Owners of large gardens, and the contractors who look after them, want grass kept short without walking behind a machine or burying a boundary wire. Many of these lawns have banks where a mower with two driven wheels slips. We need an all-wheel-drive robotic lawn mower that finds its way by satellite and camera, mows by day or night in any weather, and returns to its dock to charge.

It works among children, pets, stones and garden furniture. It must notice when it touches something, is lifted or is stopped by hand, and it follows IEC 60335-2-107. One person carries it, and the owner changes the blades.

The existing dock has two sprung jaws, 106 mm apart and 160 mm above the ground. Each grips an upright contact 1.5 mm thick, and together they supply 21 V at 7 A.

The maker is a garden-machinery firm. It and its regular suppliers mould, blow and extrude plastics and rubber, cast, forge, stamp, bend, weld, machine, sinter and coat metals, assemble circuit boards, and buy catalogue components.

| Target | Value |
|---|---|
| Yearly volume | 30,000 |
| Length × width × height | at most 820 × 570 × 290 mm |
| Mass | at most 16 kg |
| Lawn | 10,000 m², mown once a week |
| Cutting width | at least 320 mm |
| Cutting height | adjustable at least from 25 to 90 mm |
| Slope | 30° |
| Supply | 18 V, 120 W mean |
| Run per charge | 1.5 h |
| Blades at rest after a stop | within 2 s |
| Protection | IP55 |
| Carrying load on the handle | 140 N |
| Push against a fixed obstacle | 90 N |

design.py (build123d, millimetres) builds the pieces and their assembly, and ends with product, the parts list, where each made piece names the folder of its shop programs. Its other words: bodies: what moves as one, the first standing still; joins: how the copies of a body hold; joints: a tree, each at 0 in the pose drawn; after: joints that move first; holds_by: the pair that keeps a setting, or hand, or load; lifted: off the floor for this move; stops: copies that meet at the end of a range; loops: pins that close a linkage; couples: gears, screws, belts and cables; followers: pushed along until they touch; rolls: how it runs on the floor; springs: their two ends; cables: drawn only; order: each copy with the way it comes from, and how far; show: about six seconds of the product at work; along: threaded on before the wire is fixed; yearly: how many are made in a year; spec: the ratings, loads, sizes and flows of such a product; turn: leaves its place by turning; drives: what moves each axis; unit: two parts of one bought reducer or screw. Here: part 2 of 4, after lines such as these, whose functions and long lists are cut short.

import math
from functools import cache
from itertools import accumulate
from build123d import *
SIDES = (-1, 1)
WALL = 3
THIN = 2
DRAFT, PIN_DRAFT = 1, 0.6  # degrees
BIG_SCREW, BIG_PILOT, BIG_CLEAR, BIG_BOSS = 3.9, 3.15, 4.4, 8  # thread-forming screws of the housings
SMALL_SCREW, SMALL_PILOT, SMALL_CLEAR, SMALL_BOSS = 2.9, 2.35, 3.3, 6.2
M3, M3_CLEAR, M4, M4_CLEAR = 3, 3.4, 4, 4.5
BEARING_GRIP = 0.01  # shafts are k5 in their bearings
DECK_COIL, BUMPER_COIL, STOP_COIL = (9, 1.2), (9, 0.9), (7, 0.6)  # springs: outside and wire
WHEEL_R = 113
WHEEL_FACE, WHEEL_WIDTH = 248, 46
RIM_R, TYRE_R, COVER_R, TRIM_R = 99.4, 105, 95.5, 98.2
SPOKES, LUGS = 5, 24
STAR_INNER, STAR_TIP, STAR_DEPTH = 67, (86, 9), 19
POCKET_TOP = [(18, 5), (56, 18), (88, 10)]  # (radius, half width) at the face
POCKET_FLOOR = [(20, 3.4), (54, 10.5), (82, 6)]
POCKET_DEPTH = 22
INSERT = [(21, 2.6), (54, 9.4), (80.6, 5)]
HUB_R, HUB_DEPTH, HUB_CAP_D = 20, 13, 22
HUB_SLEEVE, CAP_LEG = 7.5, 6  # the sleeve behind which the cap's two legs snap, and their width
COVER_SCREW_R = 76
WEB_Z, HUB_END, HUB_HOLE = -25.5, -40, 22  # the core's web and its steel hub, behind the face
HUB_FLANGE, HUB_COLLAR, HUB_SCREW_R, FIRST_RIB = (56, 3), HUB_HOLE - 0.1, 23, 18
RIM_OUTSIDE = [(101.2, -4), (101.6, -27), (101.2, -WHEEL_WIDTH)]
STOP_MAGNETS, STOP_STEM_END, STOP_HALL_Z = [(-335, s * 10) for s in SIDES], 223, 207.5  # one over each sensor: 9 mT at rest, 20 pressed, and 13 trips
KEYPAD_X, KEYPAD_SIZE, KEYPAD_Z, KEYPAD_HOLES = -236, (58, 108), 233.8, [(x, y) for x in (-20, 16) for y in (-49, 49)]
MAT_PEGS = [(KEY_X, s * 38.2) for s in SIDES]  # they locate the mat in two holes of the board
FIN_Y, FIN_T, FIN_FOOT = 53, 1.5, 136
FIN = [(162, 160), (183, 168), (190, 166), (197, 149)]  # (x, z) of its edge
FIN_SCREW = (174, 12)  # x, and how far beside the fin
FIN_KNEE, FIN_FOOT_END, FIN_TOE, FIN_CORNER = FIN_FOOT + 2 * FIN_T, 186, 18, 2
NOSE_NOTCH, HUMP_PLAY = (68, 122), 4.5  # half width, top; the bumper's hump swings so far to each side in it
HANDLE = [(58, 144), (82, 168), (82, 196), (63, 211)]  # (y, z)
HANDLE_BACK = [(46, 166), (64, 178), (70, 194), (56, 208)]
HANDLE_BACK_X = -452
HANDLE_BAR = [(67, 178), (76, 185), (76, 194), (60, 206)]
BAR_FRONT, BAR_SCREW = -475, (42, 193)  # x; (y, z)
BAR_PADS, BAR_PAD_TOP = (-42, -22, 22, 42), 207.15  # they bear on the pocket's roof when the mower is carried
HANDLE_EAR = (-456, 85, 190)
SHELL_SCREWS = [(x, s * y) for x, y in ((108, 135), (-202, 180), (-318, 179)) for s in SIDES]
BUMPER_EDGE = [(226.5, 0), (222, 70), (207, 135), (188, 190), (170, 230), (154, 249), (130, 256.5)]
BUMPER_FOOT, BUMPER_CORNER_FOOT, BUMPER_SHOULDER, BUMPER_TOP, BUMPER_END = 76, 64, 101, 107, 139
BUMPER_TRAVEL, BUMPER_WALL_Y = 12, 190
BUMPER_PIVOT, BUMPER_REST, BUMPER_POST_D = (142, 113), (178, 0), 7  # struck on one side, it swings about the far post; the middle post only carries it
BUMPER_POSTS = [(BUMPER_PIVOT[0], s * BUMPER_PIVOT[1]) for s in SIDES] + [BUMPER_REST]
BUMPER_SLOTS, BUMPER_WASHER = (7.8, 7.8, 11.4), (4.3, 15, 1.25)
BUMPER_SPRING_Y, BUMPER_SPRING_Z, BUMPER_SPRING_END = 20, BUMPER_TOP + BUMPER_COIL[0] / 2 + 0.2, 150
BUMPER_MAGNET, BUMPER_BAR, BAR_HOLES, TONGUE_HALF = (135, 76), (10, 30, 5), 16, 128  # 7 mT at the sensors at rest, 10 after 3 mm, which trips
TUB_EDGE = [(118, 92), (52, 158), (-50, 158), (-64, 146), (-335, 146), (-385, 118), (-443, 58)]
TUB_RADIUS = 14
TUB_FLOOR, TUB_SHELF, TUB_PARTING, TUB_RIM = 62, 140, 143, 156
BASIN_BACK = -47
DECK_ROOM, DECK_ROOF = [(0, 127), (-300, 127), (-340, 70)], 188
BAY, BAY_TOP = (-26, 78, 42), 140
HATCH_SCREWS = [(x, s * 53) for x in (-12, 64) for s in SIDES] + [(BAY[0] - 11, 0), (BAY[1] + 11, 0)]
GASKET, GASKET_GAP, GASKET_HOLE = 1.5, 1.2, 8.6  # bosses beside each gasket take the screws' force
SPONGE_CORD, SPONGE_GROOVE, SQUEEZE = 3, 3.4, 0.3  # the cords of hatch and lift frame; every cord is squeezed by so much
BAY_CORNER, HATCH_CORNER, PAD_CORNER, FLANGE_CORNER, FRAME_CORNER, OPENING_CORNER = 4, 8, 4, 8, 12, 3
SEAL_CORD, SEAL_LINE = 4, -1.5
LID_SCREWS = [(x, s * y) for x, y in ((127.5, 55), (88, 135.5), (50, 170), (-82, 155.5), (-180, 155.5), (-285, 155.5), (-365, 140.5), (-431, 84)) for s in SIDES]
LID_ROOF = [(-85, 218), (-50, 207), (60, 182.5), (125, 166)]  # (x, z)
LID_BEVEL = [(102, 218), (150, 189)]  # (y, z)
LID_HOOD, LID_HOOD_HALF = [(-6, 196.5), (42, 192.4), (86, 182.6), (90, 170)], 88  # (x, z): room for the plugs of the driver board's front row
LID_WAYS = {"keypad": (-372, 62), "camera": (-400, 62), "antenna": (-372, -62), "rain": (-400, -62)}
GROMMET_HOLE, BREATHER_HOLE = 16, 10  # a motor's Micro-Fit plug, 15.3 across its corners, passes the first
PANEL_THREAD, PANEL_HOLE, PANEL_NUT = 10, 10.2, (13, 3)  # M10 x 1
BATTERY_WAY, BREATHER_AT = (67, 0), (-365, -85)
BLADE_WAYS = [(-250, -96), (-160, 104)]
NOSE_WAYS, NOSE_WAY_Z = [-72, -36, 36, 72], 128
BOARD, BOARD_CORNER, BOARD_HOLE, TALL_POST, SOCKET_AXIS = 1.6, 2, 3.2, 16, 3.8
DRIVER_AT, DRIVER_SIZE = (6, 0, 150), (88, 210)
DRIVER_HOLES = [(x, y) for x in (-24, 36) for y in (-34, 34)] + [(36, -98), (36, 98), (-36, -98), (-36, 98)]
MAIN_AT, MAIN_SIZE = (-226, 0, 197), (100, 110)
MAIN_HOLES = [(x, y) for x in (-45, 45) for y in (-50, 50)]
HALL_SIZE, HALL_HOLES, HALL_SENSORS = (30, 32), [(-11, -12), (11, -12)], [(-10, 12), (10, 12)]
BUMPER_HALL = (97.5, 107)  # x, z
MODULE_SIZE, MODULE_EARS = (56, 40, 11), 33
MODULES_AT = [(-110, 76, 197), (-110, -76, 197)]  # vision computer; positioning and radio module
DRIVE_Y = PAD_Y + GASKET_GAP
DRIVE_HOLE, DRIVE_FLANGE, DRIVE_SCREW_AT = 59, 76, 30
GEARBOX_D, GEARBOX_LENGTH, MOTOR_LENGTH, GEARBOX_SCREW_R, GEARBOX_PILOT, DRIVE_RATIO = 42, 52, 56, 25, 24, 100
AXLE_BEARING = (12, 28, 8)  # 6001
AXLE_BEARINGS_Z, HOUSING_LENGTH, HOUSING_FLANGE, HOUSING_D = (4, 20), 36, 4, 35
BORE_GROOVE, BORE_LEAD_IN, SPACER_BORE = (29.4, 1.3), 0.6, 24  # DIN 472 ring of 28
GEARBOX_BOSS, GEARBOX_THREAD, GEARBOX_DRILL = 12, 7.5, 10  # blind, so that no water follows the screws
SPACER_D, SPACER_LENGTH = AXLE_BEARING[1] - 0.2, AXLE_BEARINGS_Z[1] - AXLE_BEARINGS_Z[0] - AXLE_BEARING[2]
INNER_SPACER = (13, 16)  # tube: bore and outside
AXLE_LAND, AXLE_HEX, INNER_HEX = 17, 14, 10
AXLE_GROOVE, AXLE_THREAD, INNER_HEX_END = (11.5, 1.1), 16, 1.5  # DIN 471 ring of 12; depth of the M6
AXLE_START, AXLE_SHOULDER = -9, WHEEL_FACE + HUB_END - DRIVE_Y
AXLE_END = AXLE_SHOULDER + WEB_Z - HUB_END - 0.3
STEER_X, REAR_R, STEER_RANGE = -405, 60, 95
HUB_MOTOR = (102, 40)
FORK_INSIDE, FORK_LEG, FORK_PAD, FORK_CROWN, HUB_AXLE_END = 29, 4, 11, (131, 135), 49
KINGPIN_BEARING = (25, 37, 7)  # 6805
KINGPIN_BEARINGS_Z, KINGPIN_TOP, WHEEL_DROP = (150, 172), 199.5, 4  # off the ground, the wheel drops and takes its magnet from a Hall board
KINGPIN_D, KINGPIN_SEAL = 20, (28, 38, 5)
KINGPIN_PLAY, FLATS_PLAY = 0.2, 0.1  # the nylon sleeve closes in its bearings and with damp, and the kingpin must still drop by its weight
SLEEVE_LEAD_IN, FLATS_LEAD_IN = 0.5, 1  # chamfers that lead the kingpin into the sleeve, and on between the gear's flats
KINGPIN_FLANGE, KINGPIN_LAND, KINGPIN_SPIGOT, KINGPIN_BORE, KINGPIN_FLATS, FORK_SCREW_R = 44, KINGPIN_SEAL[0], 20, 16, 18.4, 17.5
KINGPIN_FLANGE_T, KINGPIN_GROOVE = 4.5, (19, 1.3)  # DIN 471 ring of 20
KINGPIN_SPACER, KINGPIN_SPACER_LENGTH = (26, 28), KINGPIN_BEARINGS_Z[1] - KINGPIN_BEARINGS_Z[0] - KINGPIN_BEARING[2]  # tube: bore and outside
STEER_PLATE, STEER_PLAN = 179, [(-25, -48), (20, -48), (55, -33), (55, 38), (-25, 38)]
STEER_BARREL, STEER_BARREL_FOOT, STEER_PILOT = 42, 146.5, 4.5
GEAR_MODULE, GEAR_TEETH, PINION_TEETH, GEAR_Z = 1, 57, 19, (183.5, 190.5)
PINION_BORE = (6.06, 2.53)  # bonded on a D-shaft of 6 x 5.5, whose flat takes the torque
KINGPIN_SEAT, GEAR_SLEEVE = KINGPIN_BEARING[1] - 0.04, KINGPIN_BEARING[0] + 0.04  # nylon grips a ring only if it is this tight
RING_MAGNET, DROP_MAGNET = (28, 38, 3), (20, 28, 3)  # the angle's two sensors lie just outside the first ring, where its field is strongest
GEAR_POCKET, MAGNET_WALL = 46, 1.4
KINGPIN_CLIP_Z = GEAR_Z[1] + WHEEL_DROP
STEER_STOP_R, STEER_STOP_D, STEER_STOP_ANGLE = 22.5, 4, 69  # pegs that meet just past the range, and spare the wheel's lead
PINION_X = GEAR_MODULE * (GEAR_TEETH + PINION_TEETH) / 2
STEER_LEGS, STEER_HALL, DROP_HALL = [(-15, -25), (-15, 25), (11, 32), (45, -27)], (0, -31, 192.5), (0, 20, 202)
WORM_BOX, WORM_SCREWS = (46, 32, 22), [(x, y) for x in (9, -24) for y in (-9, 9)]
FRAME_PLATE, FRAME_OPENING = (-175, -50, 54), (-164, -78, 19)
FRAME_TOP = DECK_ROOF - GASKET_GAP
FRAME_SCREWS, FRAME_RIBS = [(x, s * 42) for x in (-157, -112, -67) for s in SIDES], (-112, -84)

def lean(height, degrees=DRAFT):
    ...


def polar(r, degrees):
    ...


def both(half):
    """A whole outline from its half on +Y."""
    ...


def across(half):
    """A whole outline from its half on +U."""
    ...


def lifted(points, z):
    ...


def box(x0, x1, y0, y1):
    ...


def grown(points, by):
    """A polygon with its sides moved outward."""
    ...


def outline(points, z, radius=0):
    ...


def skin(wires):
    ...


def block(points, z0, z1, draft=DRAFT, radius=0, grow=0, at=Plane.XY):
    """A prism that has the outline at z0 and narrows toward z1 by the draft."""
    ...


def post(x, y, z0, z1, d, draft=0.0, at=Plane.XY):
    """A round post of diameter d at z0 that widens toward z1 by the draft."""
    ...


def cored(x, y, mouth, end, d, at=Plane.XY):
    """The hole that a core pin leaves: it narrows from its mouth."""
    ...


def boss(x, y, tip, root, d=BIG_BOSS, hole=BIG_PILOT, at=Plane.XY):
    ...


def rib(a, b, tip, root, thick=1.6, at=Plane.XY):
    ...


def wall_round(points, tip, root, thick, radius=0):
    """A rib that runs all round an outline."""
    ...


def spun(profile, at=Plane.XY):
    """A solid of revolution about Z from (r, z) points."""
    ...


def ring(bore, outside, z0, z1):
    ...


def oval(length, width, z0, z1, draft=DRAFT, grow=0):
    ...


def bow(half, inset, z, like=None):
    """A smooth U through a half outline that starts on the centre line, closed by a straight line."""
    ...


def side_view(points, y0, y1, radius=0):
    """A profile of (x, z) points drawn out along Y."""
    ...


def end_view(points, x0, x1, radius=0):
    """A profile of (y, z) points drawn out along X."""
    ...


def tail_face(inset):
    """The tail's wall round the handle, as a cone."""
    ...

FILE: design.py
def pocket_form(inset):
    levels = ((HANDLE, -510, 0.3 + inset, 8), (HANDLE, -474, 0.7 + inset, 8), (HANDLE_BACK, HANDLE_BACK_X - inset, inset * 1.1, 6))
    return Plane.YZ * skin(outline(grown(across(p), -g), x + inset * -0.3 * (k == 1), r - g / 2) for k, (p, x, g, r) in enumerate(levels))


def handle_ear():
    x, y, _ = HANDLE_EAR
    return [(x - 19, y - 3.8), (x - 12, y + 7), (x + 4, y + 6.7), (x + 4, y - 21), (x - 19, y - 21)]


def ear_section(front):
    """The ears thin out toward the front, and have their full size at the screw."""
    x, _, z = HANDLE_EAR
    back, ahead = lean(64, 0.55), math.copysign(lean(front - x, 0.55), front - x)
    return side_view([(x - 64, z - back), (front, z + ahead), (front, z + WALL - ahead), (x - 64, z + WALL + back)], -100, 100)


def make_handle_pocket():
    x, y, z = HANDLE_EAR
    with BuildPart() as pocket:
        add(pocket_form(0) & tail_face(-0.6))
        for s in SIDES:  # slotted ears
            add(block([(u, s * v) for u, v in handle_ear()], z - 1, z + WALL + 1, 0) & ear_section(x + 5))
        add([Pos(x + 5, s * y) * oval(10 + BIG_CLEAR, BIG_CLEAR, z - 1, z + WALL + 1, 0) for s in SIDES], mode=Mode.SUBTRACT)
        add(pocket_form(WALL), mode=Mode.SUBTRACT)
        add([post(s * BAR_SCREW[0], BAR_SCREW[1], HANDLE_BACK_X - 5, HANDLE_BACK_X + 1, BIG_CLEAR, at=Plane.YZ) for s in SIDES], mode=Mode.SUBTRACT)
    return pocket.part


def bar_form(inset):
    return block(across(HANDLE_BAR), BAR_FRONT + inset, -500, 6, 4, -inset, Plane.YZ) & tail_face(inset - 1)


def make_handle_bar():
    with BuildPart() as bar:
        add(bar_form(0))
        fillet(bar.faces().sort_by(Axis.X)[0].edges(), 2)
        add(bar_form(2.6), mode=Mode.SUBTRACT)
        add([boss(s * BAR_SCREW[0], BAR_SCREW[1], HANDLE_BACK_X - WALL, -495, at=Plane.YZ) & tail_face(0.5) for s in SIDES])
        add([rib((y, HANDLE_BAR[-1][1] - 1.5), (y, BAR_PAD_TOP), BAR_FRONT - 8, BAR_FRONT, 2, Plane.YZ) for y in BAR_PADS])
    return bar.part


def bumper_form(inset):
    levels = ((inset - lean(BUMPER_SHOULDER - 52), 52), (inset, BUMPER_SHOULDER - inset * 0.5), (inset * 0.5 + 6, BUMPER_TOP - inset))
    y, z = NOSE_NOTCH
    hump = skin(bow(BUMPER_EDGE, g, h) for g, h in ((inset + 1, BUMPER_SHOULDER - 5), (inset + 6, z - 1 - inset)))
    hump &= skin(outline(box(back + inset, 240, inset * 1.2 - half, half - inset * 1.2), h) for back, half, h in ((203, y + 14 - HUMP_PLAY, z - 28), (207, y - 6 - HUMP_PLAY, z)))
    return skin(bow(BUMPER_EDGE, *level) for level in levels) + hump


def bumper_foot():
    """All that lies under the bumper's lower edge, which drops at each corner."""
    return end_view(across([(300, 30), (300, BUMPER_CORNER_FOOT), (236, BUMPER_CORNER_FOOT), (220, BUMPER_FOOT)]), 60, 300)


def bumper_back(inset=0):
    return side_view([(BUMPER_END - 1 + inset, 50), (BUMPER_END + 1 + inset, 115), (100, 115), (100, 50)], -300, 300)


def bumper_room(inset):
    """The hollow under the bumper; a wall closes it behind each corner."""
    inner = BUMPER_WALL_Y + WALL - inset
    return bumper_form(inset) - [bumper_back(inset) & end_view([(s * y, z) for y, z in ((inner + 6, 45), (inner, 120), (310, 120), (310, 45))], 90, 160) for s in SIDES]


def bumper_magnets():
    return [(BUMPER_MAGNET[0], s * BUMPER_MAGNET[1]) for s in SIDES]


def magnet_screws():
    return [(x, y + s * BAR_HOLES / 2) for x, y in bumper_magnets() for s in SIDES]


def make_bumper():
    under, trough = BUMPER_TOP - WALL, BUMPER_COIL[0] / 2 + 0.4
    tongue = TUB_EDGE[0][0] - lean(TUB_PARTING - under) + BUMPER_TRAVEL  # it bottoms on the tub's wall, which takes a knock off the posts
    with BuildPart() as bumper:
        add(bumper_form(0))
        add([bumper_room(WALL), bumper_foot()], mode=Mode.SUBTRACT)
        add(bumper_back(), mode=Mode.SUBTRACT)
        with BuildSketch(Plane.XY.offset(under)):
            Polygon(*box(tongue, BUMPER_END + 4, -TONGUE_HALF, TONGUE_HALF), align=None)
        extrude(amount=WALL, taper=DRAFT)
        for s in SIDES:  # a trough for each spring
            y = s * BUMPER_SPRING_Y
            with BuildSketch(Plane.XY.offset(BUMPER_TOP)):
                Polygon(*box(tongue + 2, BUMPER_SPRING_END + 2.2, y - trough - 2.2, y + trough + 2.2), align=None)
            extrude(amount=BUMPER_COIL[0] + 0.5, taper=DRAFT)
            with BuildSketch(Plane.XY.offset(BUMPER_TOP)):
                Polygon(*box(tongue, BUMPER_SPRING_END, y - trough, y + trough), align=None)
            extrude(amount=BUMPER_COIL[0] + 1, taper=-1, mode=Mode.SUBTRACT)
        add([post(x, y, under - 6, under, SMALL_BOSS, 1) for x, y in magnet_screws()])
        add([cored(x, y, BUMPER_TOP, under - 6, SMALL_PILOT) for x, y in magnet_screws()], mode=Mode.SUBTRACT)
        run = BUMPER_TRAVEL + 1
        add([Pos(x + run / 2, y) * oval(BUMPER_POST_D + run, wide, 100, 112, 0) for (x, y), wide in zip(BUMPER_POSTS, BUMPER_SLOTS)], mode=Mode.SUBTRACT)
    return bumper.part


# ---------------------------------------------------------------- front wheels, drawn face up with the face at z = 0

def spokes():
    return [Rot(Z=k * 360 / SPOKES) for k in range(SPOKES)]


def cover_dish(inset):
    """The sunk star of the wheel cover: five facetted spokes, a pocket between each two, and a raised hub."""
    tip_r, tip_w = STAR_TIP
    star = [tuple((turn * Pos(*p)).position)[:2] for turn in spokes() for p in ((tip_r, -tip_w), (tip_r, tip_w), polar(STAR_INNER, 180 / SPOKES))]
    level = lambda depth: outline([(x * (1 - depth / STAR_DEPTH), y * (1 - depth / STAR_DEPTH)) for x, y in star], -depth - inset)
    with BuildPart() as dish:
        add(skin([level(-1), level(STAR_DEPTH - 3)]))
        pocket = skin([outline(grown(both(POCKET_FLOOR), inset * 0.9), -POCKET_DEPTH - inset), outline(grown(both(POCKET_TOP), inset * 0.9), 1.5)])
        with PolarLocations(0, SPOKES):
            add(pocket)
        with BuildSketch(Plane.XY.offset(-HUB_DEPTH - inset)):
            Polygon(*[polar(HUB_R - inset, k * 360 / SPOKES) for k in range(SPOKES)], align=None)
            fillet(vertices(), 11 - inset)
        extrude(amount=HUB_DEPTH + inset - POCKET_DEPTH - 4, taper=-8, mode=Mode.SUBTRACT)
    return dish.part


def cover_screws():
    return [polar(COVER_SCREW_R, (k + 0.5) * 360 / SPOKES) for k in range(SPOKES)]


def make_wheel_cover():
    with BuildPart() as room:
        add(post(0, 0, -THIN, -40, 2 * (COVER_R - THIN), 1))
        add([cover_dish(THIN), *(boss(x, y, -POCKET_DEPTH - THIN, 0, SMALL_BOSS, SMALL_PILOT) for x, y in cover_screws())], mode=Mode.SUBTRACT)
    with BuildPart() as cover:
        add(post(0, 0, 0, -POCKET_DEPTH - THIN, 2 * COVER_R - 1, 1))
        add([room.part, cover_dish(0)], mode=Mode.SUBTRACT)
        with PolarLocations(0, SPOKES):
            add(block(both(INSERT), -POCKET_DEPTH + 0.5, -30, 0, grow=0.2), mode=Mode.SUBTRACT)
        add(post(0, 0, -HUB_DEPTH - HUB_SLEEVE, -HUB_DEPTH - 1, HUB_CAP_D + 2.6, 1))
        Hole(HUB_CAP_D / 2, HUB_DEPTH + THIN)
        add(post(0, 0, -HUB_DEPTH - THIN, -HUB_DEPTH - HUB_SLEEVE, HUB_CAP_D, PIN_DRAFT), mode=Mode.SUBTRACT)
    return cover.part


def trim_insert(inset):
    (r0, w0), (r1, w1), (r2, w2) = INSERT
    crest = [(r0 + 2, 0.8), (r1, 2.6), (r2 - 3, 1.6)]
    base = -POCKET_DEPTH - THIN
    if inset:
        return skin([outline(both([(r0 + 3, 1.3), (r1, w1 - inset), (r2 - inset, w2 - inset)]), base - 3), outline(both([(r0 + 4, 1), (r1, w1 - inset - 0.5), (r2 - inset - 0.5, w2 - inset - 0.4)]), base + 7),
                     outline(both([(r0 + 6, 0.6), (r1, 2), (r2 - 5, 1)]), base + 11)])
    return skin([outline(both(INSERT), base - 1), outline(grown(both(INSERT), -0.2), base + 8), outline(both(crest), base + 13)])


def make_wheel_trim():
    base = -POCKET_DEPTH - THIN
    with BuildPart() as trim:
        with BuildSketch(Plane.XZ):
            Polygon((COVER_R + 0.8, -0.3), (TRIM_R, -0.3), (TRIM_R + 0.25, base - 1.5), (12, base - 1.5), (12, base), (COVER_R + 0.3, base), align=None)
        revolve(axis=Axis.Z)
        with PolarLocations(0, SPOKES):
            add(trim_insert(0))
        with PolarLocations(0, SPOKES):
            add(trim_insert(1.6), mode=Mode.SUBTRACT)
        with Locations(*lifted(cover_screws(), base + 1)):
            Hole(SMALL_CLEAR / 2, 3)
    return trim.part


def make_hub_cap():
    r, catch = HUB_CAP_D / 2, -HUB_SLEEVE - 0.05
    leg = [(r - 0.05, 0), (r - 0.05, catch + 0.05), (r + 0.45, catch - 0.24), (r + 0.45, catch - 0.7), (r - 0.4, catch - 2.4), (r - 1.1, catch - 2.4), (r - 1.25, 0)]  # its ramp of 60 degrees lets go when the cap is prised off
    with BuildPart() as cap:
        with BuildSketch(Plane.XZ):
            Polygon(*leg, align=None)
        revolve(axis=Axis.Z)
        Box(2 * HUB_CAP_D, CAP_LEG, 4 * HUB_SLEEVE, mode=Mode.INTERSECT)
        with BuildSketch(Plane.XZ):
            Polygon((0, 1.4), (r - 0.4, 1.4), (r + 0.8, 0.9), (r + 0.8, 0), (0, 0), align=None)
        revolve(axis=Axis.Z)
    return cap.part


def tyre_lugs():
    """(angle, z from, z to) of each lug: studs at the outer edge, bars, and studs at the inner edge follow one another."""
    pitch = 360 / LUGS
    rows = [((0, -12, -4), (0.5, -WHEEL_WIDTH + 2, -WHEEL_WIDTH + 11)), ((0, -24, -8), (0.5, -WHEEL_WIDTH + 6, -22))]
    return [((k + shift) * pitch, z0, z1) for k in range(LUGS) for shift, z0, z1 in rows[k % 2]]


def make_front_tyre():
    middle = -WHEEL_WIDTH / 2
    with BuildPart() as tyre:
        with BuildSketch(Plane.XZ):
            Polygon(*RIM_OUTSIDE, (TYRE_R - 0.4, -WHEEL_WIDTH), (TYRE_R + 0.4, middle), (TYRE_R - 0.4, -2), (TYRE_R - 2, -0.5), (RIM_R + 0.3, -0.5),
                    (RIM_R + 0.2, RIM_OUTSIDE[0][1]), align=None)
        revolve(axis=Axis.Z)
        lug = lambda z0, z1: Plane.YZ * skin([outline(box(-3.6, 3.6, z0, z1), TYRE_R - 1.8), outline(box(-2.2, 2.2, z0 + 1, z1 - 1), WHEEL_R - 0.02)])
        add([Rot(Z=angle) * lug(z0, z1) for angle, z0, z1 in tyre_lugs()])
    return tyre.part


def hub_screws():
    return [polar(HUB_SCREW_R, FIRST_RIB + k * 360 / SPOKES) for k in range(SPOKES)]


def make_wheel_core():
    back, (flange, thick), r = WEB_Z - WALL, HUB_FLANGE, HUB_HOLE / 2
    seat = HUB_END + thick
    with BuildPart() as core:
        with BuildSketch(Plane.XZ):
            Polygon(*RIM_OUTSIDE, (RIM_R + 0.1, -WHEEL_WIDTH), (RIM_R - 0.1, back), (r + 2.5, back), (r + 2.3, seat), (r + 0.2, seat), (r, back), (r, WEB_Z), (RIM_R - 0.1, WEB_Z),
                    (RIM_R + 0.2, RIM_OUTSIDE[0][1]), align=None)
        revolve(axis=Axis.Z)
        add([Rot(Z=FIRST_RIB + k * 180 / SPOKES) * rib((r + 1, 0), (RIM_R + 0.8, 0), HUB_END + 0.5, back + 1, 1.8) for k in range(2 * SPOKES)])
        add(post(0, 0, seat, HUB_END, flange + 0.6, 2), mode=Mode.SUBTRACT)
        add([post(x, y, seat, back + 1, BIG_BOSS, 1) for x, y in hub_screws()])
        add([cored(x, y, seat, WEB_Z, BIG_PILOT) for x, y in hub_screws()], mode=Mode.SUBTRACT)
        with Locations(*lifted(cover_screws(), WEB_Z)):
            Hole(SMALL_CLEAR / 2, WALL)
    return core.part


def wheel_hexagon():
    return RegularPolygon((AXLE_HEX + 0.08) / 2, 6, major_radius=False, mode=Mode.PRIVATE)


def make_wheel_hub():
    """The wheel's screw clamps it on the axle's shoulder, steel on steel."""
    flange, thick = HUB_FLANGE
    with BuildPart() as hub:
        with BuildSketch(Plane.XY.offset(HUB_END)):
            Circle(flange / 2)
            with Locations(*hub_screws()):
                Circle(M4_CLEAR / 2, mode=Mode.SUBTRACT)
        extrude(amount=thick)
        with BuildSketch(Plane.XY.offset(HUB_END)):
            Circle(HUB_COLLAR / 2)
        extrude(amount=WEB_Z - HUB_END)
        with BuildSketch(Plane.XY.offset(HUB_END)):
            add(wheel_hexagon())
        extrude(amount=WEB_Z - HUB_END, mode=Mode.SUBTRACT)
    return hub.part


def fin_outline():
    """The upright part, as (x, z) from the top of the bend."""
    return [(FIN[0][0], FIN_KNEE), *FIN, (FIN[-1][0], FIN_KNEE + 6), (FIN_FOOT_END, FIN_KNEE + 4), (FIN_FOOT_END, FIN_KNEE)]


def make_charging_fin():
    """Upright in the plane y = 0, with its foot toward +Y."""
    half = FIN_T / 2
    with BuildPart() as fin:
        with BuildSketch(Plane.YZ.offset(FIN[0][0])) as angle:
            Polygon((-half, FIN_FOOT), (FIN_TOE, FIN_FOOT), (FIN_TOE, FIN_FOOT + FIN_T), (half, FIN_FOOT + FIN_T), (half, FIN_KNEE), (-half, FIN_KNEE), align=None)
            fillet(angle.vertices().sort_by_distance((half, FIN_FOOT + FIN_T))[0], FIN_T)
            fillet(angle.vertices().sort_by_distance((-half, FIN_FOOT))[0], 2 * FIN_T)
        extrude(amount=FIN_FOOT_END - FIN[0][0])
        fillet(fin.edges().filter_by(Axis.Z).group_by(Axis.Y)[-1], FIN_CORNER)
        with BuildSketch(Plane.XZ) as upright:
            Polygon(*reversed(fin_outline()), align=None)
            fillet(upright.vertices().filter_by(lambda v: v.Y > FIN_KNEE + 1), FIN_CORNER)
        extrude(amount=half, both=True)
        add(post(*FIN_SCREW, FIN_FOOT, FIN_KNEE, SMALL_CLEAR), mode=Mode.SUBTRACT)
    return fin.part


# ---------------------------------------------------------------- tub and lid

def tub_outline(grow, z):
    return outline(grown(both(TUB_EDGE), grow), z, TUB_RADIUS + grow)


def tub_band(*levels):
    """A body through the tub's outline, moved outward by so much at each (grow, z)."""
    return skin(tub_outline(*level) for level in levels)


def tub_hollows(inset):
    """What is open from below: the room for deck and rear wheel, and the battery bay."""
    back = lambda z: BASIN_BACK + inset - lean(z - TUB_FLOOR)
    behind = side_view([(back(50), 50), (back(200), 200), (-500, 200), (-500, 50)], -200, 200)
    deck = block(both(DECK_ROOM), TUB_SHELF - 5, DECK_ROOF + inset, 1.5, 12, inset) + block(box(-490, 10, -190, 190), 52, TUB_SHELF + inset, 0)
    return [deck & behind, block(box(*BAY[:2], -BAY[2], BAY[2]), TUB_FLOOR - 2, BAY_TOP + inset, 0.7, BAY_CORNER, inset + 0.5)]


def tub_form(inset):
    low = TUB_FLOOR + inset
    if inset:
        body = tub_band((-inset - lean(TUB_PARTING - low), low), (-inset + lean(TUB_RIM + 2 - TUB_PARTING), TUB_RIM + 2))
    else:
        body = tub_band((-lean(TUB_PARTING - low), low), (0, TUB_PARTING), (-lean(TUB_RIM - TUB_PARTING), TUB_RIM))
    dome = block(both(DECK_ROOM), TUB_PARTING + 5, DECK_ROOF + 10 + inset, 0, 12, 6 + inset / 3)
    return body + dome - tub_hollows(inset)


def on_edge(x, y):
    """The nearest point of the tub's wall."""
    edge, spot = both(TUB_EDGE), Vector(x, y)
    feet = [Vector(a) + (Vector(b) - Vector(a)) * min(max((spot - Vector(a)).dot(Vector(b) - Vector(a)) / math.dist(a, b) ** 2, 0), 1) for a, b in zip(edge, edge[1:] + edge[:1])]
    return min(feet, key=lambda p: (p - spot).length)


def ear(x, y, top, bottom, width, into):
    """A lug from the tub's wall out to (x, y)."""
    way = Vector(x, y) - on_edge(x, y)
    at = Plane((x, y, 0), x_dir=way, z_dir=(0, 0, 1))
    r, back = width / 2, -way.length - into
    edge = lambda g, z: Wire([Edge.make_three_point_arc((0, g - r, z), (r - g, 0, z), (0, r - g, z)), *Wire.make_polygon([(0, r - g, z), (back, r - g, z), (back, g - r, z), (0, g - r, z)], close=False).edges()])
    return at * skin([edge(0, top), edge(lean(top - bottom, 2), bottom)])


def gussets(x, y, width, depth, short, into=2):
    way = Vector(x, y) - on_edge(x, y)
    at, back = Plane((x, y, 0), x_dir=way, z_dir=(0, 0, 1)), -way.length - into
    return [at * skin([outline(box(back, -short, s * width - 1.1, s * width + 1.1), TUB_SHELF + 1), outline(box(back, 1 - way.length, s * width - 0.8, s * width + 0.8), TUB_SHELF - depth)]) for s in SIDES]


def stay(x, y):
    """A rib from the tub's wall to the boss of a lid screw."""
    way = (Vector(x, y) - on_edge(x, y)).normalized()
    return rib(tuple(on_edge(x, y) - way * 2)[:2], (x, y), TUB_RIM - WALL, TUB_PARTING - 1, 2)


def drive_at(side):
    return Location((0, side * DRIVE_Y, WHEEL_R)) * Rot(X=-side * 90)


def drive_screws():
    return [(a * DRIVE_SCREW_AT, b * DRIVE_SCREW_AT) for a in SIDES for b in SIDES]


def drive_pad(side):
    """A collar and four bosses on the tub's side, for the axle housing."""
    face, wall = -GASKET_GAP, TUB_EDGE[1][1] - DRIVE_Y - 2
    parts = [post(0, 0, face, wall, DRIVE_HOLE + 6.4, 1), *(post(x, y, 0, wall, BIG_BOSS, 1) for x, y in drive_screws())]
    parts += [rib((x * 0.74, y * 0.74), (x * 0.92, y * 0.92), face - 0.5, wall, 1.8) for x, y in drive_screws()]
    return [drive_at(side) * p for p in parts]


def drive_bore(side, reach=5):
    return drive_at(side) * post(0, 0, -22, reach, DRIVE_HOLE - 0.5, 1)


def nose_ways(reach=125):
    return [post(y, NOSE_WAY_Z, 108, reach, PANEL_HOLE, at=Plane.YZ) for y in NOSE_WAYS]


def hall_places():
    """The sensor boards of the bumper's two magnets and of the stop button."""
    return [*(Location((BUMPER_HALL[0], s * BUMPER_MAGNET[1], BUMPER_HALL[1])) * Rot(Z=-90) for s in SIDES), Location((STOP_MAGNETS[0][0] + HALL_SENSORS[0][1], 0, STOP_HALL_Z)) * Rot(Z=90)]


def spots(place, holes):
    return [tuple((place * Pos(x, y)).position) for x, y in holes]


def board_seats():
    modules = [p for at in MODULES_AT for p in spots(Location(at), [(-MODULE_EARS, 0), (MODULE_EARS, 0)])]
    return [*spots(Location(DRIVER_AT), DRIVER_HOLES), *spots(Location(MAIN_AT), MAIN_HOLES), *(p for at in hall_places() for p in spots(at, HALL_HOLES)), *modules]


def tub_floor_at(x, y):
    if x < BASIN_BACK:
        return DECK_ROOF + WALL
    return BAY_TOP + WALL if BAY[0] < x < BAY[1] and abs(y) < BAY[2] else TUB_FLOOR + WALL


def board_post(x, y, z):
    """A boss for a board screw. A tall one is a hollow cone with the boss on top."""
    floor = tub_floor_at(x, y)
    if z - floor < TALL_POST:
        return post(x, y, z, floor - 1, SMALL_BOSS, 1), [cored(x, y, z, min(floor, z - 7), SMALL_PILOT)]
    return post(x, y, z, floor - 1, SMALL_BOSS + 1.4, 1.5), [cored(x, y, z, z - 7, SMALL_PILOT), post(x, y, z - 9, floor - WALL - 1, 3.6, 1.5)]

@cache
def make_tub():
    posts = [board_post(*seat) for seat in board_seats()]
    roof = DECK_ROOF + WALL
    with BuildPart() as tub:
        add(tub_form(0))
        add([p for s in SIDES for p in drive_pad(s)])
        add([ear(x, y, TUB_PARTING, TUB_SHELF, 11, 2) for x, y in LID_SCREWS] + [ear(x, y, TUB_PARTING, TUB_SHELF, 20, 2) for x, y in [*SHELL_SCREWS, BUMPER_REST]])
        add([ear(x, y, TUB_PARTING, TUB_SHELF, 20, 13) for x, y in BUMPER_POSTS[:2]] + [g for x, y in BUMPER_POSTS[:2] for g in gussets(x, y, 7.5, 18, 4, 11)])
        add([post(x, y, TUB_RIM, TUB_PARTING - 1, BIG_BOSS, 1) for x, y in LID_SCREWS] + [stay(x, y) for x, y in LID_SCREWS])
        add([g for x, y in [*SHELL_SCREWS[:2], BUMPER_REST] for g in gussets(x, y, 7.5, 18, 4)] + [g for x, y in SHELL_SCREWS[2:] for g in gussets(x, y, 7.5, -13, -6)])
        add(rib((BUMPER_REST[0], -8.5), (BUMPER_REST[0], 8.5), BUMPER_TOP + 0.3, TUB_SHELF + 1, 2))  # it spans the wide slot
        add([post(x, y, BUMPER_TOP + 0.3, TUB_SHELF + 1, 10.4, 1) for x, y in BUMPER_POSTS] + [post(x, y, BUMPER_TOP - WALL - 0.3, BUMPER_TOP + 1, BUMPER_POST_D) for x, y in BUMPER_POSTS])
        add([post(s * BUMPER_SPRING_Y, BUMPER_SPRING_Z, 131, 116, 4, 1, Plane.YZ) for s in SIDES])
        add(tub_form(WALL), mode=Mode.SUBTRACT)
        add([solid for solid, holes in posts] + [post(x, y, TUB_FLOOR + 14, TUB_FLOOR + 2, BIG_BOSS, 1) for x, y in HATCH_SCREWS])
        add([post(STEER_X, 0, STEER_BARREL_FOOT + STEER_PILOT, TUB_SHELF + 1, STEER_BARREL + 4.4, 1), *(post(x, y, FRAME_TOP, DECK_ROOF + 1, BIG_BOSS, 2) for x, y in FRAME_SCREWS)])
        holes = [h for solid, holes in posts for h in holes] + [drive_bore(s) for s in SIDES] + nose_ways()
        holes += [drive_at(s) * cored(x, y, 0, -GASKET_GAP - 12, BIG_PILOT) for s in SIDES for x, y in drive_screws()]
        holes += [cored(x, y, TUB_RIM, TUB_SHELF - 1, BIG_PILOT) for x, y in LID_SCREWS] + [post(x, y, TUB_SHELF, TUB_PARTING, BIG_CLEAR) for x, y in SHELL_SCREWS]
        holes += [cored(x, y, TUB_FLOOR, TUB_FLOOR + 12, BIG_PILOT) for x, y in HATCH_SCREWS]
        holes += [h for x, y in BUMPER_POSTS for h in (cored(x, y, BUMPER_TOP - WALL - 0.3, 117, BIG_PILOT), post(x, y, 117, TUB_PARTING + 1, 5.4, 1))]
        holes += [post(x, y, DECK_ROOF, roof, GROMMET_HOLE) for x, y in BLADE_WAYS] + [post(*at, TUB_SHELF, TUB_PARTING, d) for at, d in ((BATTERY_WAY, PANEL_HOLE), (BREATHER_AT, BREATHER_HOLE))]
        holes += [post(x, y, FRAME_TOP, roof, BIG_CLEAR, 1) for x, y in FRAME_SCREWS] + [block(box(*FRAME_OPENING[:2], -FRAME_OPENING[2], FRAME_OPENING[2]), DECK_ROOF, roof, 0, OPENING_CORNER)]
        holes += [post(STEER_X + x, y, TUB_SHELF, TUB_PARTING, BIG_CLEAR) for x, y in STEER_LEGS]
        holes += [post(STEER_X, 0, TUB_SHELF, TUB_SHELF + KINGPIN_SEAL[2], KINGPIN_SEAL[1]), post(STEER_X, 0, TUB_SHELF, STEER_BARREL_FOOT, KINGPIN_SEAL[1] - 4),
                  post(STEER_X, 0, STEER_BARREL_FOOT, STEER_BARREL_FOOT + STEER_PILOT, STEER_BARREL + 0.2, 1)]
        add(holes, mode=Mode.SUBTRACT)
    return tub.part


def lid_form(inset):
    low, wall = TUB_RIM - 2.5 - inset, SEAL_LINE - 2.4 - inset
    roof = [(x, z - inset * (1 if k == 0 else 1.03)) for k, (x, z) in enumerate(LID_ROOF)]
    bevel = [(y - inset * 0.3, z - inset) for y, z in LID_BEVEL]
    (y0, z0), (y1, z1) = bevel
    with BuildPart() as form:
        add(tub_band((wall + lean(8 + inset), low), (wall - lean(225 - TUB_RIM - 5.5), 225)))
        add(side_view([(-460, 140), (-460, roof[0][1]), *roof, (roof[-1][0], 140)], -170, 170), mode=Mode.INTERSECT)
        add(end_view(across([(170, 140), (170, z1 + (z1 - z0) * (170 - y1) / (y1 - y0)), (2 * y0 - y1, 2 * z0 - z1)]), -460, 130), mode=Mode.INTERSECT)
        hood = grown([(LID_HOOD[0][0], 160), *LID_HOOD, (LID_HOOD[-1][0] + 0.5, 160)], -inset)
        add(side_view(hood, -100, 100) & end_view(across([(LID_HOOD_HALF + 2 - inset, 150), (LID_HOOD_HALF - inset, 200)]), -20, 100))
    return form.part


@cache
def make_lid():
    floor = TUB_RIM + SEAL_CORD * (1 - SQUEEZE)
    with BuildPart() as channel:
        add(tub_band((SEAL_LINE + 2.7, TUB_RIM - 3), (SEAL_LINE + 2.6, floor)))
        add(tub_band((SEAL_LINE - 2.8, TUB_RIM - 4), (SEAL_LINE - 2.6, floor + 1)), mode=Mode.SUBTRACT)
    with BuildPart() as lid:
        add(lid_form(0))
        add(tub_band((SEAL_LINE + 4.5, TUB_RIM - 2.5), (SEAL_LINE + 4.6, TUB_RIM), (SEAL_LINE + 4.5, floor + 2.5)))
        add([ear(x, y, TUB_RIM, TUB_RIM + WALL, 11, -2) for x, y in LID_SCREWS])
        add([lid_form(WALL), channel.part], mode=Mode.SUBTRACT)
        with Locations(*lifted(LID_SCREWS, TUB_RIM + WALL)):
            Hole(BIG_CLEAR / 2, WALL)
        with Locations(*lifted(LID_WAYS.values(), LID_ROOF[0][1])):
            Hole(PANEL_HOLE / 2, WALL)
    return lid.part


def cord(path, d):
    with BuildPart() as loop:
        with BuildSketch(Plane(path @ 0, z_dir=path % 0)):
            Circle(d / 2)
        sweep(path=path)
    return loop.part


def make_seal_cord():
    return cord(tub_outline(SEAL_LINE, TUB_RIM + SEAL_CORD * (1 - SQUEEZE) / 2), SEAL_CORD)


def groove_walls(line, radius, face):
    """Two walls on a face. They land on the tub when the cord between them is squeezed."""
    return wall_round(line, face + GASKET_GAP, face, SPONGE_GROOVE + 3, radius)


def groove(line, radius, face):
    return wall_round(line, face + GASKET_GAP - SPONGE_CORD * (1 - SQUEEZE), face + GASKET_GAP, SPONGE_GROOVE, radius)


def sponge_cord(line, radius, face):
    """It lies on the groove's floor, and is drawn into the tub by its squeeze."""
    return cord(outline(line, face + GASKET_GAP - SPONGE_CORD * (1 - SQUEEZE) + SPONGE_CORD / 2, radius), SPONGE_CORD)


def hatch_outline(grow):
    return grown(box(BAY[0] - 18, BAY[1] + 18, -BAY[2] - 19, BAY[2] + 19), grow)


def hatch_seal_line():
    return grown(box(*BAY[:2], -BAY[2], BAY[2]), 4.5), BAY_CORNER + 4.5, 0


def make_battery_hatch():
    """Drawn from its inner face down."""
    with BuildPart() as hatch:
        with BuildSketch():
            Polygon(*hatch_outline(0), align=None)
            fillet(vertices(), HATCH_CORNER)
        extrude(amount=-7, taper=2)
        with BuildSketch(Plane.XY.offset(-WALL)):
            Polygon(*hatch_outline(-2.2), align=None)
            fillet(vertices(), 6)
        extrude(amount=WALL - 8, taper=-2, mode=Mode.SUBTRACT)
        add([rib((x, -BAY[2] - 18), (x, BAY[2] + 18), -6.5, -2) for x in (BAY[0] - 4.5, 8, 26, 44, BAY[1] + 4.5)])
        with BuildSketch(), Locations(*HATCH_SCREWS):
            Circle(BIG_BOSS / 2)
        extrude(amount=GASKET_GAP, taper=2)
        add(groove_walls(*hatch_seal_line()))
        add(groove(*hatch_seal_line()), mode=Mode.SUBTRACT)
        with Locations(*lifted(HATCH_SCREWS, GASKET_GAP)):
            Hole(BIG_CLEAR / 2, GASKET_GAP + WALL)
    return hatch.part


def make_hatch_gasket():
    return sponge_cord(*hatch_seal_line())


def make_drive_gasket():
    with BuildPart() as sheet:
        with BuildSketch():
            RectangleRounded(DRIVE_FLANGE, DRIVE_FLANGE, FLANGE_CORNER)
            Circle(DRIVE_HOLE / 2, mode=Mode.SUBTRACT)
            with Locations(*drive_screws()):
                Circle(GASKET_HOLE / 2, mode=Mode.SUBTRACT)
        extrude(amount=GASKET)
    return sheet.part


def circuit_board(size, holes):
    with BuildPart() as board:
        with BuildSketch():
            RectangleRounded(*size, BOARD_CORNER)
            with Locations(*holes):
                Circle(BOARD_HOLE / 2, mode=Mode.SUBTRACT)
        extrude(amount=BOARD)
    return board.part


def make_driver_board():
    return circuit_board(DRIVER_SIZE, DRIVER_HOLES)


def make_main_board():
    return circuit_board(MAIN_SIZE, MAIN_HOLES)


def keypad_board_holes():
    return KEYPAD_HOLES + [(x - KEYPAD_X, y) for x, y in MAT_PEGS]


def make_keypad_board():
    return circuit_board(KEYPAD_SIZE, keypad_board_holes())


def make_hall_board():
    return circuit_board(HALL_SIZE, HALL_HOLES)


# ---------------------------------------------------------------- front drives

def gearbox_screws():
    return [polar(GEARBOX_SCREW_R, 45 + 90 * k) for k in range(4)]


def axle_housing_casting(stock):
    """The housing with so much stock in its bores."""
    half, bore = DRIVE_FLANGE / 2, AXLE_BEARING[1] / 2
    with BuildPart() as housing:
        with BuildSketch():
            Polygon(*box(-half, half, -half, half), align=None)
            fillet(vertices(), FLANGE_CORNER)
        extrude(amount=HOUSING_FLANGE, taper=3)
        add([post(0, 0, HOUSING_LENGTH, HOUSING_FLANGE, HOUSING_D, 1.2), *(post(x, y, GEARBOX_BOSS, HOUSING_FLANGE, 7, 3) for x, y in gearbox_screws())])
        add([Rot(Z=90 * k) * skin([outline(box(bore + 1, half - 3, -1.8, 1.8), HOUSING_FLANGE), outline(box(bore + 1, bore + 4, -1.1, 1.1), 26)]) for k in range(4)])
        if stock:
            with BuildSketch(Plane.XZ):
                Polygon((0, 0), (GEARBOX_PILOT / 2 - stock - 0.4, 0), (GEARBOX_PILOT / 2 - stock, 4 + stock), (bore - stock - 0.95, 4 + stock), (bore - stock, HOUSING_LENGTH),
                        (0, HOUSING_LENGTH), align=None)
            revolve(axis=Axis.Z, mode=Mode.SUBTRACT)
    return housing.part


def make_axle_housing():
    _, seat, width = AXLE_BEARING
    clip = AXLE_BEARINGS_Z[1] + width
    with BuildPart() as housing:
        add(axle_housing_casting(0))
        with BuildSketch(Plane.XZ):
            Polygon((0, 0), (GEARBOX_PILOT / 2, 0), (GEARBOX_PILOT / 2, AXLE_BEARINGS_Z[0]), (seat / 2, AXLE_BEARINGS_Z[0]), (seat / 2, HOUSING_LENGTH - BORE_LEAD_IN),
                    (seat / 2 + BORE_LEAD_IN, HOUSING_LENGTH), (0, HOUSING_LENGTH), align=None)
        revolve(axis=Axis.Z, mode=Mode.SUBTRACT)
        with BuildSketch(Plane.XY.offset(clip)):
            Circle(BORE_GROOVE[0] / 2)
        extrude(amount=BORE_GROOVE[1], mode=Mode.SUBTRACT)
        with Locations(*gearbox_screws()):
            add(spun([(0, 0), (M3 / 2, 0), (M3 / 2, GEARBOX_THREAD), (1.25, GEARBOX_THREAD), (1.25, GEARBOX_DRILL - 0.75), (0, GEARBOX_DRILL)]), mode=Mode.SUBTRACT)
        with BuildSketch(), Locations(*drive_screws()):
            Circle(M4_CLEAR / 2)
        extrude(amount=HOUSING_FLANGE, mode=Mode.SUBTRACT)
    return housing.part


def axle_profile():
    """Without its groove."""
    r, land, collar = (AXLE_BEARING[0] + BEARING_GRIP) / 2, AXLE_LAND / 2, AXLE_BEARINGS_Z[1] + AXLE_BEARING[2]
    return [(r - 1, AXLE_START), (r, AXLE_START + 1), (r, collar), (land - 0.5, collar), (land, collar + 1), (land, AXLE_END - 1.5), (land - 1.5, AXLE_END)]


def make_axle():
    with BuildPart() as axle:
        with BuildSketch(Plane.XZ):
            Polygon((0, AXLE_START), *axle_profile(), (0, AXLE_END), align=None)
        revolve(axis=Axis.Z)
        add(ring(AXLE_GROOVE[0], AXLE_LAND, AXLE_BEARINGS_Z[0] - AXLE_GROOVE[1], AXLE_BEARINGS_Z[0]), mode=Mode.SUBTRACT)
        for flats, z0, z1 in ((INNER_HEX - 0.05, AXLE_START, INNER_HEX_END), (AXLE_HEX, AXLE_SHOULDER, AXLE_END)):
            with BuildSketch(Plane.XY.offset(z0)):
                Circle(AXLE_LAND)
                RegularPolygon(flats / 2, 6, major_radius=False, mode=Mode.SUBTRACT)
            extrude(amount=z1 - z0, mode=Mode.SUBTRACT)
        thread = AXLE_END - AXLE_THREAD
        with BuildSketch(Plane.XZ):  # M6
            Polygon((0, AXLE_END), (3, AXLE_END), (3, thread), (2.5, thread), (2.5, thread - 3), (0, thread - 3.9), align=None)
        revolve(axis=Axis.Z, mode=Mode.SUBTRACT)
    return axle.part


def spacer(bore, outside, length):
    with BuildPart() as sleeve:
        Cylinder(outside / 2, length, align=(Align.CENTER, Align.CENTER, Align.MIN))
        Hole(bore / 2)
    return sleeve.part


def make_bearing_spacer():
    return spacer(SPACER_BORE, SPACER_D, SPACER_LENGTH)


def make_inner_spacer():
    return spacer(*INNER_SPACER, SPACER_LENGTH)


def make_drive_gearbox():
    r = GEARBOX_D / 2
    with BuildPart() as case:
        with BuildSketch(Plane.XZ):
            Polygon((10.05, 2), (GEARBOX_PILOT / 2 - 0.02, 2), (GEARBOX_PILOT / 2 - 0.02, 0), (28.5, 0), (28.5, -4), (r, -4), (r, -GEARBOX_LENGTH), (r - 3, -GEARBOX_LENGTH),
                    (r - 3, -8), (10.05, -8), align=None)
        revolve(axis=Axis.Z)
        with Locations(*lifted(gearbox_screws(), 0)):
            Hole(M3_CLEAR / 2, 4)
    return case.part


def make_drive_planets():
    """The three planet stages and the output socket."""
    with BuildPart() as stages:
        with BuildSketch(Plane.XY.offset(1.5)):
            Circle(20 / 2)
        extrude(amount=-10.5)
        for z in (-8.2, -22.5, -36.8):
            with BuildSketch(Plane.XY.offset(z)):
                Circle(34 / 2)
            extrude(amount=-5)
            add([post(*polar(10.8, 120 * k), z - 5, z - 14.3, 14) for k in range(3)])
        with BuildSketch(Plane.XY.offset(1.5)):
            RegularPolygon(INNER_HEX / 2, 6, major_radius=False)
        extrude(amount=AXLE_START - 2, mode=Mode.SUBTRACT)
    return stages.part


def motor_can(r, length, seat, shaft):
    """A brushless motor's can with its stator, from z = 0 up."""
    return spun([(shaft / 2 + 0.5, 0), (r, 0), (r, length), (0, length), (0, length - 1.5), (seat[1] / 2, length - 1.5), (seat[1] / 2, length - 1.5 - seat[2]), (r - 2, length - 1.5 - seat[2]),
                 (r - 2, length - 4 - seat[2]), (r * 0.58, length - 4 - seat[2]), (r * 0.58, 4 + seat[2]), (r - 2, 4 + seat[2]), (r - 2, 1.5 + seat[2]),
                 (seat[1] / 2, 1.5 + seat[2]), (seat[1] / 2, 1.5), (shaft / 2 + 0.5, 1.5)])


def motor_rotor(r, length, seat, shaft, out):
    end = seat[2] + 1.5
    return spun([(0, -out), (shaft / 2, -out), (shaft / 2, end), (shaft / 2 + 1.5, end), (shaft / 2 + 1.5, end + 3), (r * 0.55, end + 3), (r * 0.55, length - end - 3),
                 (shaft / 2 + 1.5, length - end - 3), (shaft / 2 + 1.5, length - end), (shaft / 2, length - end), (shaft / 2, length - 2), (0, length - 2)])


def make_drive_motor():
    with BuildPart() as motor:
        add(motor_can(GEARBOX_D / 2, MOTOR_LENGTH, (6, 19, 6), 6))
    return motor.part


def make_drive_rotor():
    with BuildPart() as rotor:
        add(motor_rotor(GEARBOX_D / 2, MOTOR_LENGTH, (6, 19, 6), 6, 9))
    return rotor.part


# ---------------------------------------------------------------- rear wheel and steering, drawn about the steering axis

def flatted(d, flat, z0, z1, sides=1, draft=0):
    """A round section with a flat on +X, or on both sides, so far from the axis."""
    return post(0, 0, z0, z1, d, draft) & block(box(-flat if sides == 2 else -d, flat, -d, d), z0, z1, -draft)


def gear_outline(teeth, z, backlash=0.12):
    pitch = GEAR_MODULE * teeth / 2
    base, tip, root = pitch * math.cos(math.radians(20)), pitch + GEAR_MODULE, pitch - 1.25 * GEAR_MODULE
    involute = lambda r: math.tan(math.acos(min(base / r, 1))) - math.acos(min(base / r, 1))
    half = lambda r: math.degrees((math.pi * GEAR_MODULE - backlash) / (4 * pitch) + involute(pitch) - involute(r))
    start, edges = max(base, root), []
    for k in range(teeth):
        at = lambda r, side, tooth=k: (*polar(r, tooth * 360 / teeth + side * half(r)), z)
        edges += [Edge.make_line(at(root, -1), at(start, -1))] if start > root else []
        edges += [Edge.make_three_point_arc(at(start, -1), at(pitch, -1), at(tip, -1)), Edge.make_line(at(tip, -1), at(tip, 1)), Edge.make_three_point_arc(at(tip, 1), at(pitch, 1), at(start, 1))]
        edges += [Edge.make_line(at(start, 1), at(root, 1))] if start > root else []
        edges.append(Edge.make_line(at(root, 1), at(root, -1, k + 1)))
    return Face(Wire(edges))


def make_steering_gear():
    """Its sleeve runs in the two bearings. The kingpin slides in it, and is turned by two flats."""
    (z0, z1), foot, seat = GEAR_Z, KINGPIN_BEARINGS_Z[0], RING_MAGNET[1] / 2 + 0.1
    with BuildPart() as gear:
        extrude(gear_outline(GEAR_TEETH, z0), z1 - z0, dir=(0, 0, 1))
        with BuildSketch(Plane.XZ):
            Polygon((13.5, z1), (13.6, z0 + 3.5), (GEAR_POCKET / 2 + 0.1, z0 + 3.5), (GEAR_POCKET / 2 + 0.15, z1), align=None)
        revolve(axis=Axis.Z, mode=Mode.SUBTRACT)
        with BuildSketch(Plane.XZ):  # a wall that centres the ring magnet
            Polygon((seat, z0 + 3.5), (seat + MAGNET_WALL, z0 + 3.5), (seat + MAGNET_WALL - 0.05, z1), (seat + 0.05, z1), align=None)
        revolve(axis=Axis.Z)
        add([post(0, 0, STEER_PLATE, z0, KINGPIN_SPACER[1], 1), post(-STEER_STOP_R, 0, STEER_PLATE + 0.5, z0, STEER_STOP_D, 1)])
        with BuildSketch(Plane.XZ):
            Polygon((0, foot), (GEAR_SLEEVE / 2 - 0.4, foot), (GEAR_SLEEVE / 2, foot + 0.4), (GEAR_SLEEVE / 2, STEER_PLATE), (0, STEER_PLATE), align=None)
        revolve(axis=Axis.Z)
        add([post(0, 0, foot, STEER_PLATE, KINGPIN_D), flatted(KINGPIN_D, KINGPIN_FLATS / 2, STEER_PLATE, z1, 2, PIN_DRAFT)], mode=Mode.SUBTRACT)
        add([post(0, 0, foot + SLEEVE_LEAD_IN, foot, KINGPIN_D, 45), post(0, 0, STEER_PLATE, STEER_PLATE + FLATS_LEAD_IN, KINGPIN_D, -45)], mode=Mode.SUBTRACT)
    return gear.part


def make_kingpin_spacer():
    return spacer(*KINGPIN_SPACER, KINGPIN_SPACER_LENGTH)


def make_steering_pinion():
    z0, z1 = GEAR_Z
    with BuildPart() as pinion:
        extrude(gear_outline(PINION_TEETH, z0), z1 - z0 + 1, dir=(0, 0, 1))
        add(flatted(*PINION_BORE, z0, z1 + 1), mode=Mode.SUBTRACT)
    return pinion.part


def fork_screws():
    return [polar(FORK_SCREW_R, 45 + 90 * k) for k in range(4)]


def kingpin_profile():
    """Without its groove."""
    r, flange, seat = (KINGPIN_D - KINGPIN_PLAY) / 2, FORK_CROWN[1], KINGPIN_BEARINGS_Z[0]
    return [(KINGPIN_SPIGOT / 2 - 0.5, flange - 3), (KINGPIN_SPIGOT / 2, flange - 2.5), (KINGPIN_SPIGOT / 2, flange), (KINGPIN_FLANGE / 2, flange), (KINGPIN_FLANGE / 2, flange + KINGPIN_FLANGE_T),
            (KINGPIN_LAND / 2, flange + KINGPIN_FLANGE_T), (KINGPIN_LAND / 2, seat - 1), (KINGPIN_LAND / 2 - 0.4, seat), (r, seat), (r, KINGPIN_TOP - 0.8), (r - 0.8, KINGPIN_TOP)]


def make_kingpin():
    profile, bore = kingpin_profile(), KINGPIN_BORE / 2
    with BuildPart() as pin:
        with BuildSketch(Plane.XZ):
            Polygon((bore, profile[0][1]), *profile, (bore, KINGPIN_TOP), align=None)
        revolve(axis=Axis.Z)
        add(ring(KINGPIN_GROOVE[0], KINGPIN_LAND, KINGPIN_CLIP_Z, KINGPIN_CLIP_Z + KINGPIN_GROOVE[1]), mode=Mode.SUBTRACT)
        add([block(box(s * (KINGPIN_FLATS - FLATS_PLAY) / 2, s * 12, -12, 12), STEER_PLATE - 0.5, KINGPIN_TOP, 0) for s in SIDES], mode=Mode.SUBTRACT)
        with Locations(*lifted(fork_screws(), FORK_CROWN[1] + KINGPIN_FLANGE_T)):
            Hole(M4 / 2, KINGPIN_FLANGE_T)
    return pin.part


def steering_motor_at():
    return Location((PINION_X, 0, STEER_PLATE - WALL)) * Rot(Z=-90) * Rot(X=180)


def steering_halls():
    """The sensor boards of the steering angle and of the wheel's drop."""
    return [Location(STEER_HALL), Location(DROP_HALL) * Rot(Z=180)]


def steering_hall_seats():
    return [p for at in steering_halls() for p in spots(at, HALL_HOLES)]


def make_steering_housing():
    seat, width = KINGPIN_SEAT, KINGPIN_BEARING[2]
    (z0, z1), under, foot = KINGPIN_BEARINGS_Z, STEER_PLATE - WALL, STEER_BARREL_FOOT
    with BuildPart() as housing:
        with BuildSketch(Plane.XY.offset(STEER_PLATE)):
            Polygon(*STEER_PLAN, align=None)
            fillet(vertices(), 4)
        extrude(amount=-WALL, taper=2)
        add([post(0, 0, foot, under + 1, STEER_BARREL, 0.7), *(post(x, y, TUB_PARTING, under + 1, BIG_BOSS, 0.7) for x, y in STEER_LEGS)])
        add([rib((x * 0.7, y * 0.7), (x * 0.9, y * 0.9), z0 + 4, under + 1) for x, y in STEER_LEGS[:2]])
        add([post(*polar(STEER_STOP_R, s * STEER_STOP_ANGLE), GEAR_Z[0] - 0.5, STEER_PLATE, STEER_STOP_D, 1) for s in SIDES])
        add([post(x, y, z, STEER_PLATE - 1, SMALL_BOSS, 0.7) for x, y, z in steering_hall_seats()])
        with BuildSketch(Plane.XZ):
            Polygon((0, foot), (seat / 2 + 0.4, foot), (seat / 2, foot + 0.4), (seat / 2, z0 + width), (seat / 2 - 1.1, z0 + width), (seat / 2 - 1.3, z1), (seat / 2, z1), (seat / 2, STEER_PLATE - 0.4),
                    (seat / 2 + 0.4, STEER_PLATE), (0, STEER_PLATE), align=None)
        revolve(axis=Axis.Z, mode=Mode.SUBTRACT)
        holes = [cored(x, y, TUB_PARTING, under, BIG_PILOT) for x, y in STEER_LEGS] + [cored(x, y, z, STEER_PLATE + 1, SMALL_PILOT) for x, y, z in steering_hall_seats()]
        add(holes, mode=Mode.SUBTRACT)
        with Locations((PINION_X, 0, STEER_PLATE)):
            Hole(10.1 / 2, WALL)
        add([post(x, y, under, STEER_PLATE, M3_CLEAR) for x, y, z in spots(steering_motor_at(), WORM_SCREWS)], mode=Mode.SUBTRACT)
    return housing.part


def fork_outside():
    """The outer face of a leg from the crown down, as (y, z). The washer bears on it at its lower edge."""
    outside, pad, tip = FORK_INSIDE + FORK_LEG, REAR_R + FORK_PAD, REAR_R - FORK_PAD
    return [(outside - 6, FORK_CROWN[1]), (outside - 2, FORK_CROWN[0]), (outside - lean(pad - tip, 0.6), pad), (outside, tip)]


def make_fork():
    (z0, z1), pad, tip = FORK_CROWN, REAR_R + FORK_PAD, REAR_R - FORK_PAD
    inside = [(FORK_INSIDE + lean(pad - 3 - tip, 0.6), tip), (FORK_INSIDE, pad - 3), (FORK_INSIDE - 1.8, z0 - 4), (FORK_INSIDE - 5, z0)]
    with BuildPart() as fork:
        add(end_view(across([*fork_outside(), *inside]), -30, 30))
        add(side_view(across([(22.8, z1), (23, z0), (12, pad), (11, tip)]), -40, 40), mode=Mode.INTERSECT)
        add([post(0, 0, z0, z1, KINGPIN_SPIGOT + 0.05, 2), *(post(x, y, z0, z1, 4.4, 3) for x, y in fork_screws())], mode=Mode.SUBTRACT)
        add(side_view(across([(4.7, tip), (4.2, tip + 4), (4.03, REAR_R + 3.3), (1.6, REAR_R + 5)]), -40, 40), mode=Mode.SUBTRACT)  # drop-outs for an M10 axle with flats of 8
    return fork.part


def make_hub_stator():
    """Axle, stator and planet carrier of the hub motor, along Z."""
    with BuildPart() as stator:
        add(flatted(10, 4, -HUB_AXLE_END, HUB_AXLE_END, 2))
        with BuildSketch(Plane.XZ):
            Polygon((0, -FORK_INSIDE), (7.5, -FORK_INSIDE), (7.5, -12), (9.5, -12), (9.5, -9), (38, -9), (38, 3), (12, 3), (12, 5), (43, 5), (43, 10), (9.5, 10), (9.5, 12),
                    (7.5, 12), (7.5, FORK_INSIDE), (0, FORK_INSIDE), align=None)
        revolve(axis=Axis.Z)
    return stator.part


def make_hub_shell():
    r, half = HUB_MOTOR[0] / 2, HUB_MOTOR[1] / 2
    with BuildPart() as shell:
        with BuildSketch(Plane.XZ):
            Polygon((8, -half), (r - 0.5, -half), (r, 0.5 - half), (r, half - 0.5), (r - 0.5, half), (8, half), (8, 19), (14, 19), (14, 12), (17, 12), (17, 17), (r - 6, 17),
                    (r - 6, -17), (17, -17), (17, -12), (14, -12), (14, -19), (8, -19), align=None)
        revolve(axis=Axis.Z)
    return shell.part


def make_rear_tyre():
    r, half, base = HUB_MOTOR[0] / 2 + 0.05, HUB_MOTOR[1] / 2, REAR_R - 4
    with BuildPart() as tyre:
        with BuildSketch(Plane.XZ):
            Polygon((r, -half), (base - 1, -half), (base, 0), (base - 1, half), (r, half), align=None)
        revolve(axis=Axis.Z)
        lug = lambda z0, z1: Plane.YZ * skin([outline(box(-4, 4, z0, z1), base - 1.6), outline(box(-2.6, 2.6, z0 + 1, z1 - 1), REAR_R - 0.06)])
        add([Rot(Z=k * 10) * lug(*((-2, half - 1) if k % 2 else (1 - half, 2))) for k in range(36)])
    return tyre.part


def make_worm_gearmotor(hole, depth):
    """A 370-size worm gearmotor with four screw holes: its face at z = 0, the output on the Z axis, the motor toward -X."""
    length, width, height = WORM_BOX
    with BuildPart() as motor:
        with BuildSketch():
            Polygon(*box(15 - length, 15, -width / 2, width / 2), align=None)
            fillet(vertices(), 2)
        extrude(amount=height)
        add(post(0, 12.5, 15 - length, -16 - length, 24.4, at=Plane.YZ))
        with BuildSketch():
            Circle(10 / 2)
        extrude(amount=-1.5)
        with BuildSketch(Plane.XY.offset(-1.5)):
            Circle(6.04 / 2)
        extrude(amount=19.5, mode=Mode.SUBTRACT)
        with BuildSketch(Plane.XY.offset(5)):
            Circle(21 / 2)
        extrude(amount=9, mode=Mode.SUBTRACT)
        with BuildSketch(), Locations(*WORM_SCREWS):
            Circle(hole / 2)
        extrude(amount=depth, mode=Mode.SUBTRACT)
    return motor.part


def worm_wheel():
    return [post(0, 0, 5.1, 13.9, 20), post(0, 0, -2, 17.5, 6)]


def make_steering_shaft():
    seat = GEAR_Z[0] - STEER_PLATE + WALL
    with BuildPart() as shaft:
        add(worm_wheel())
        with BuildSketch(Plane.XY.offset(-2)):
            Circle(6 / 2)
        extrude(amount=2 - seat)
        add(Rot(Z=-90) * flatted(6, 2.5, -seat - 8, -seat))
    return shaft.part


# ---------------------------------------------------------------- cutting deck and lift

def round_about(centre, r, count, start=0):
    return [(centre[0] + x, centre[1] + y) for x, y in (polar(r, start + k * 360 / count) for k in range(count))]


def cup_turn(k):
    """The deck's two halves are alike, half a turn apart."""
    return (180, 0)[k]
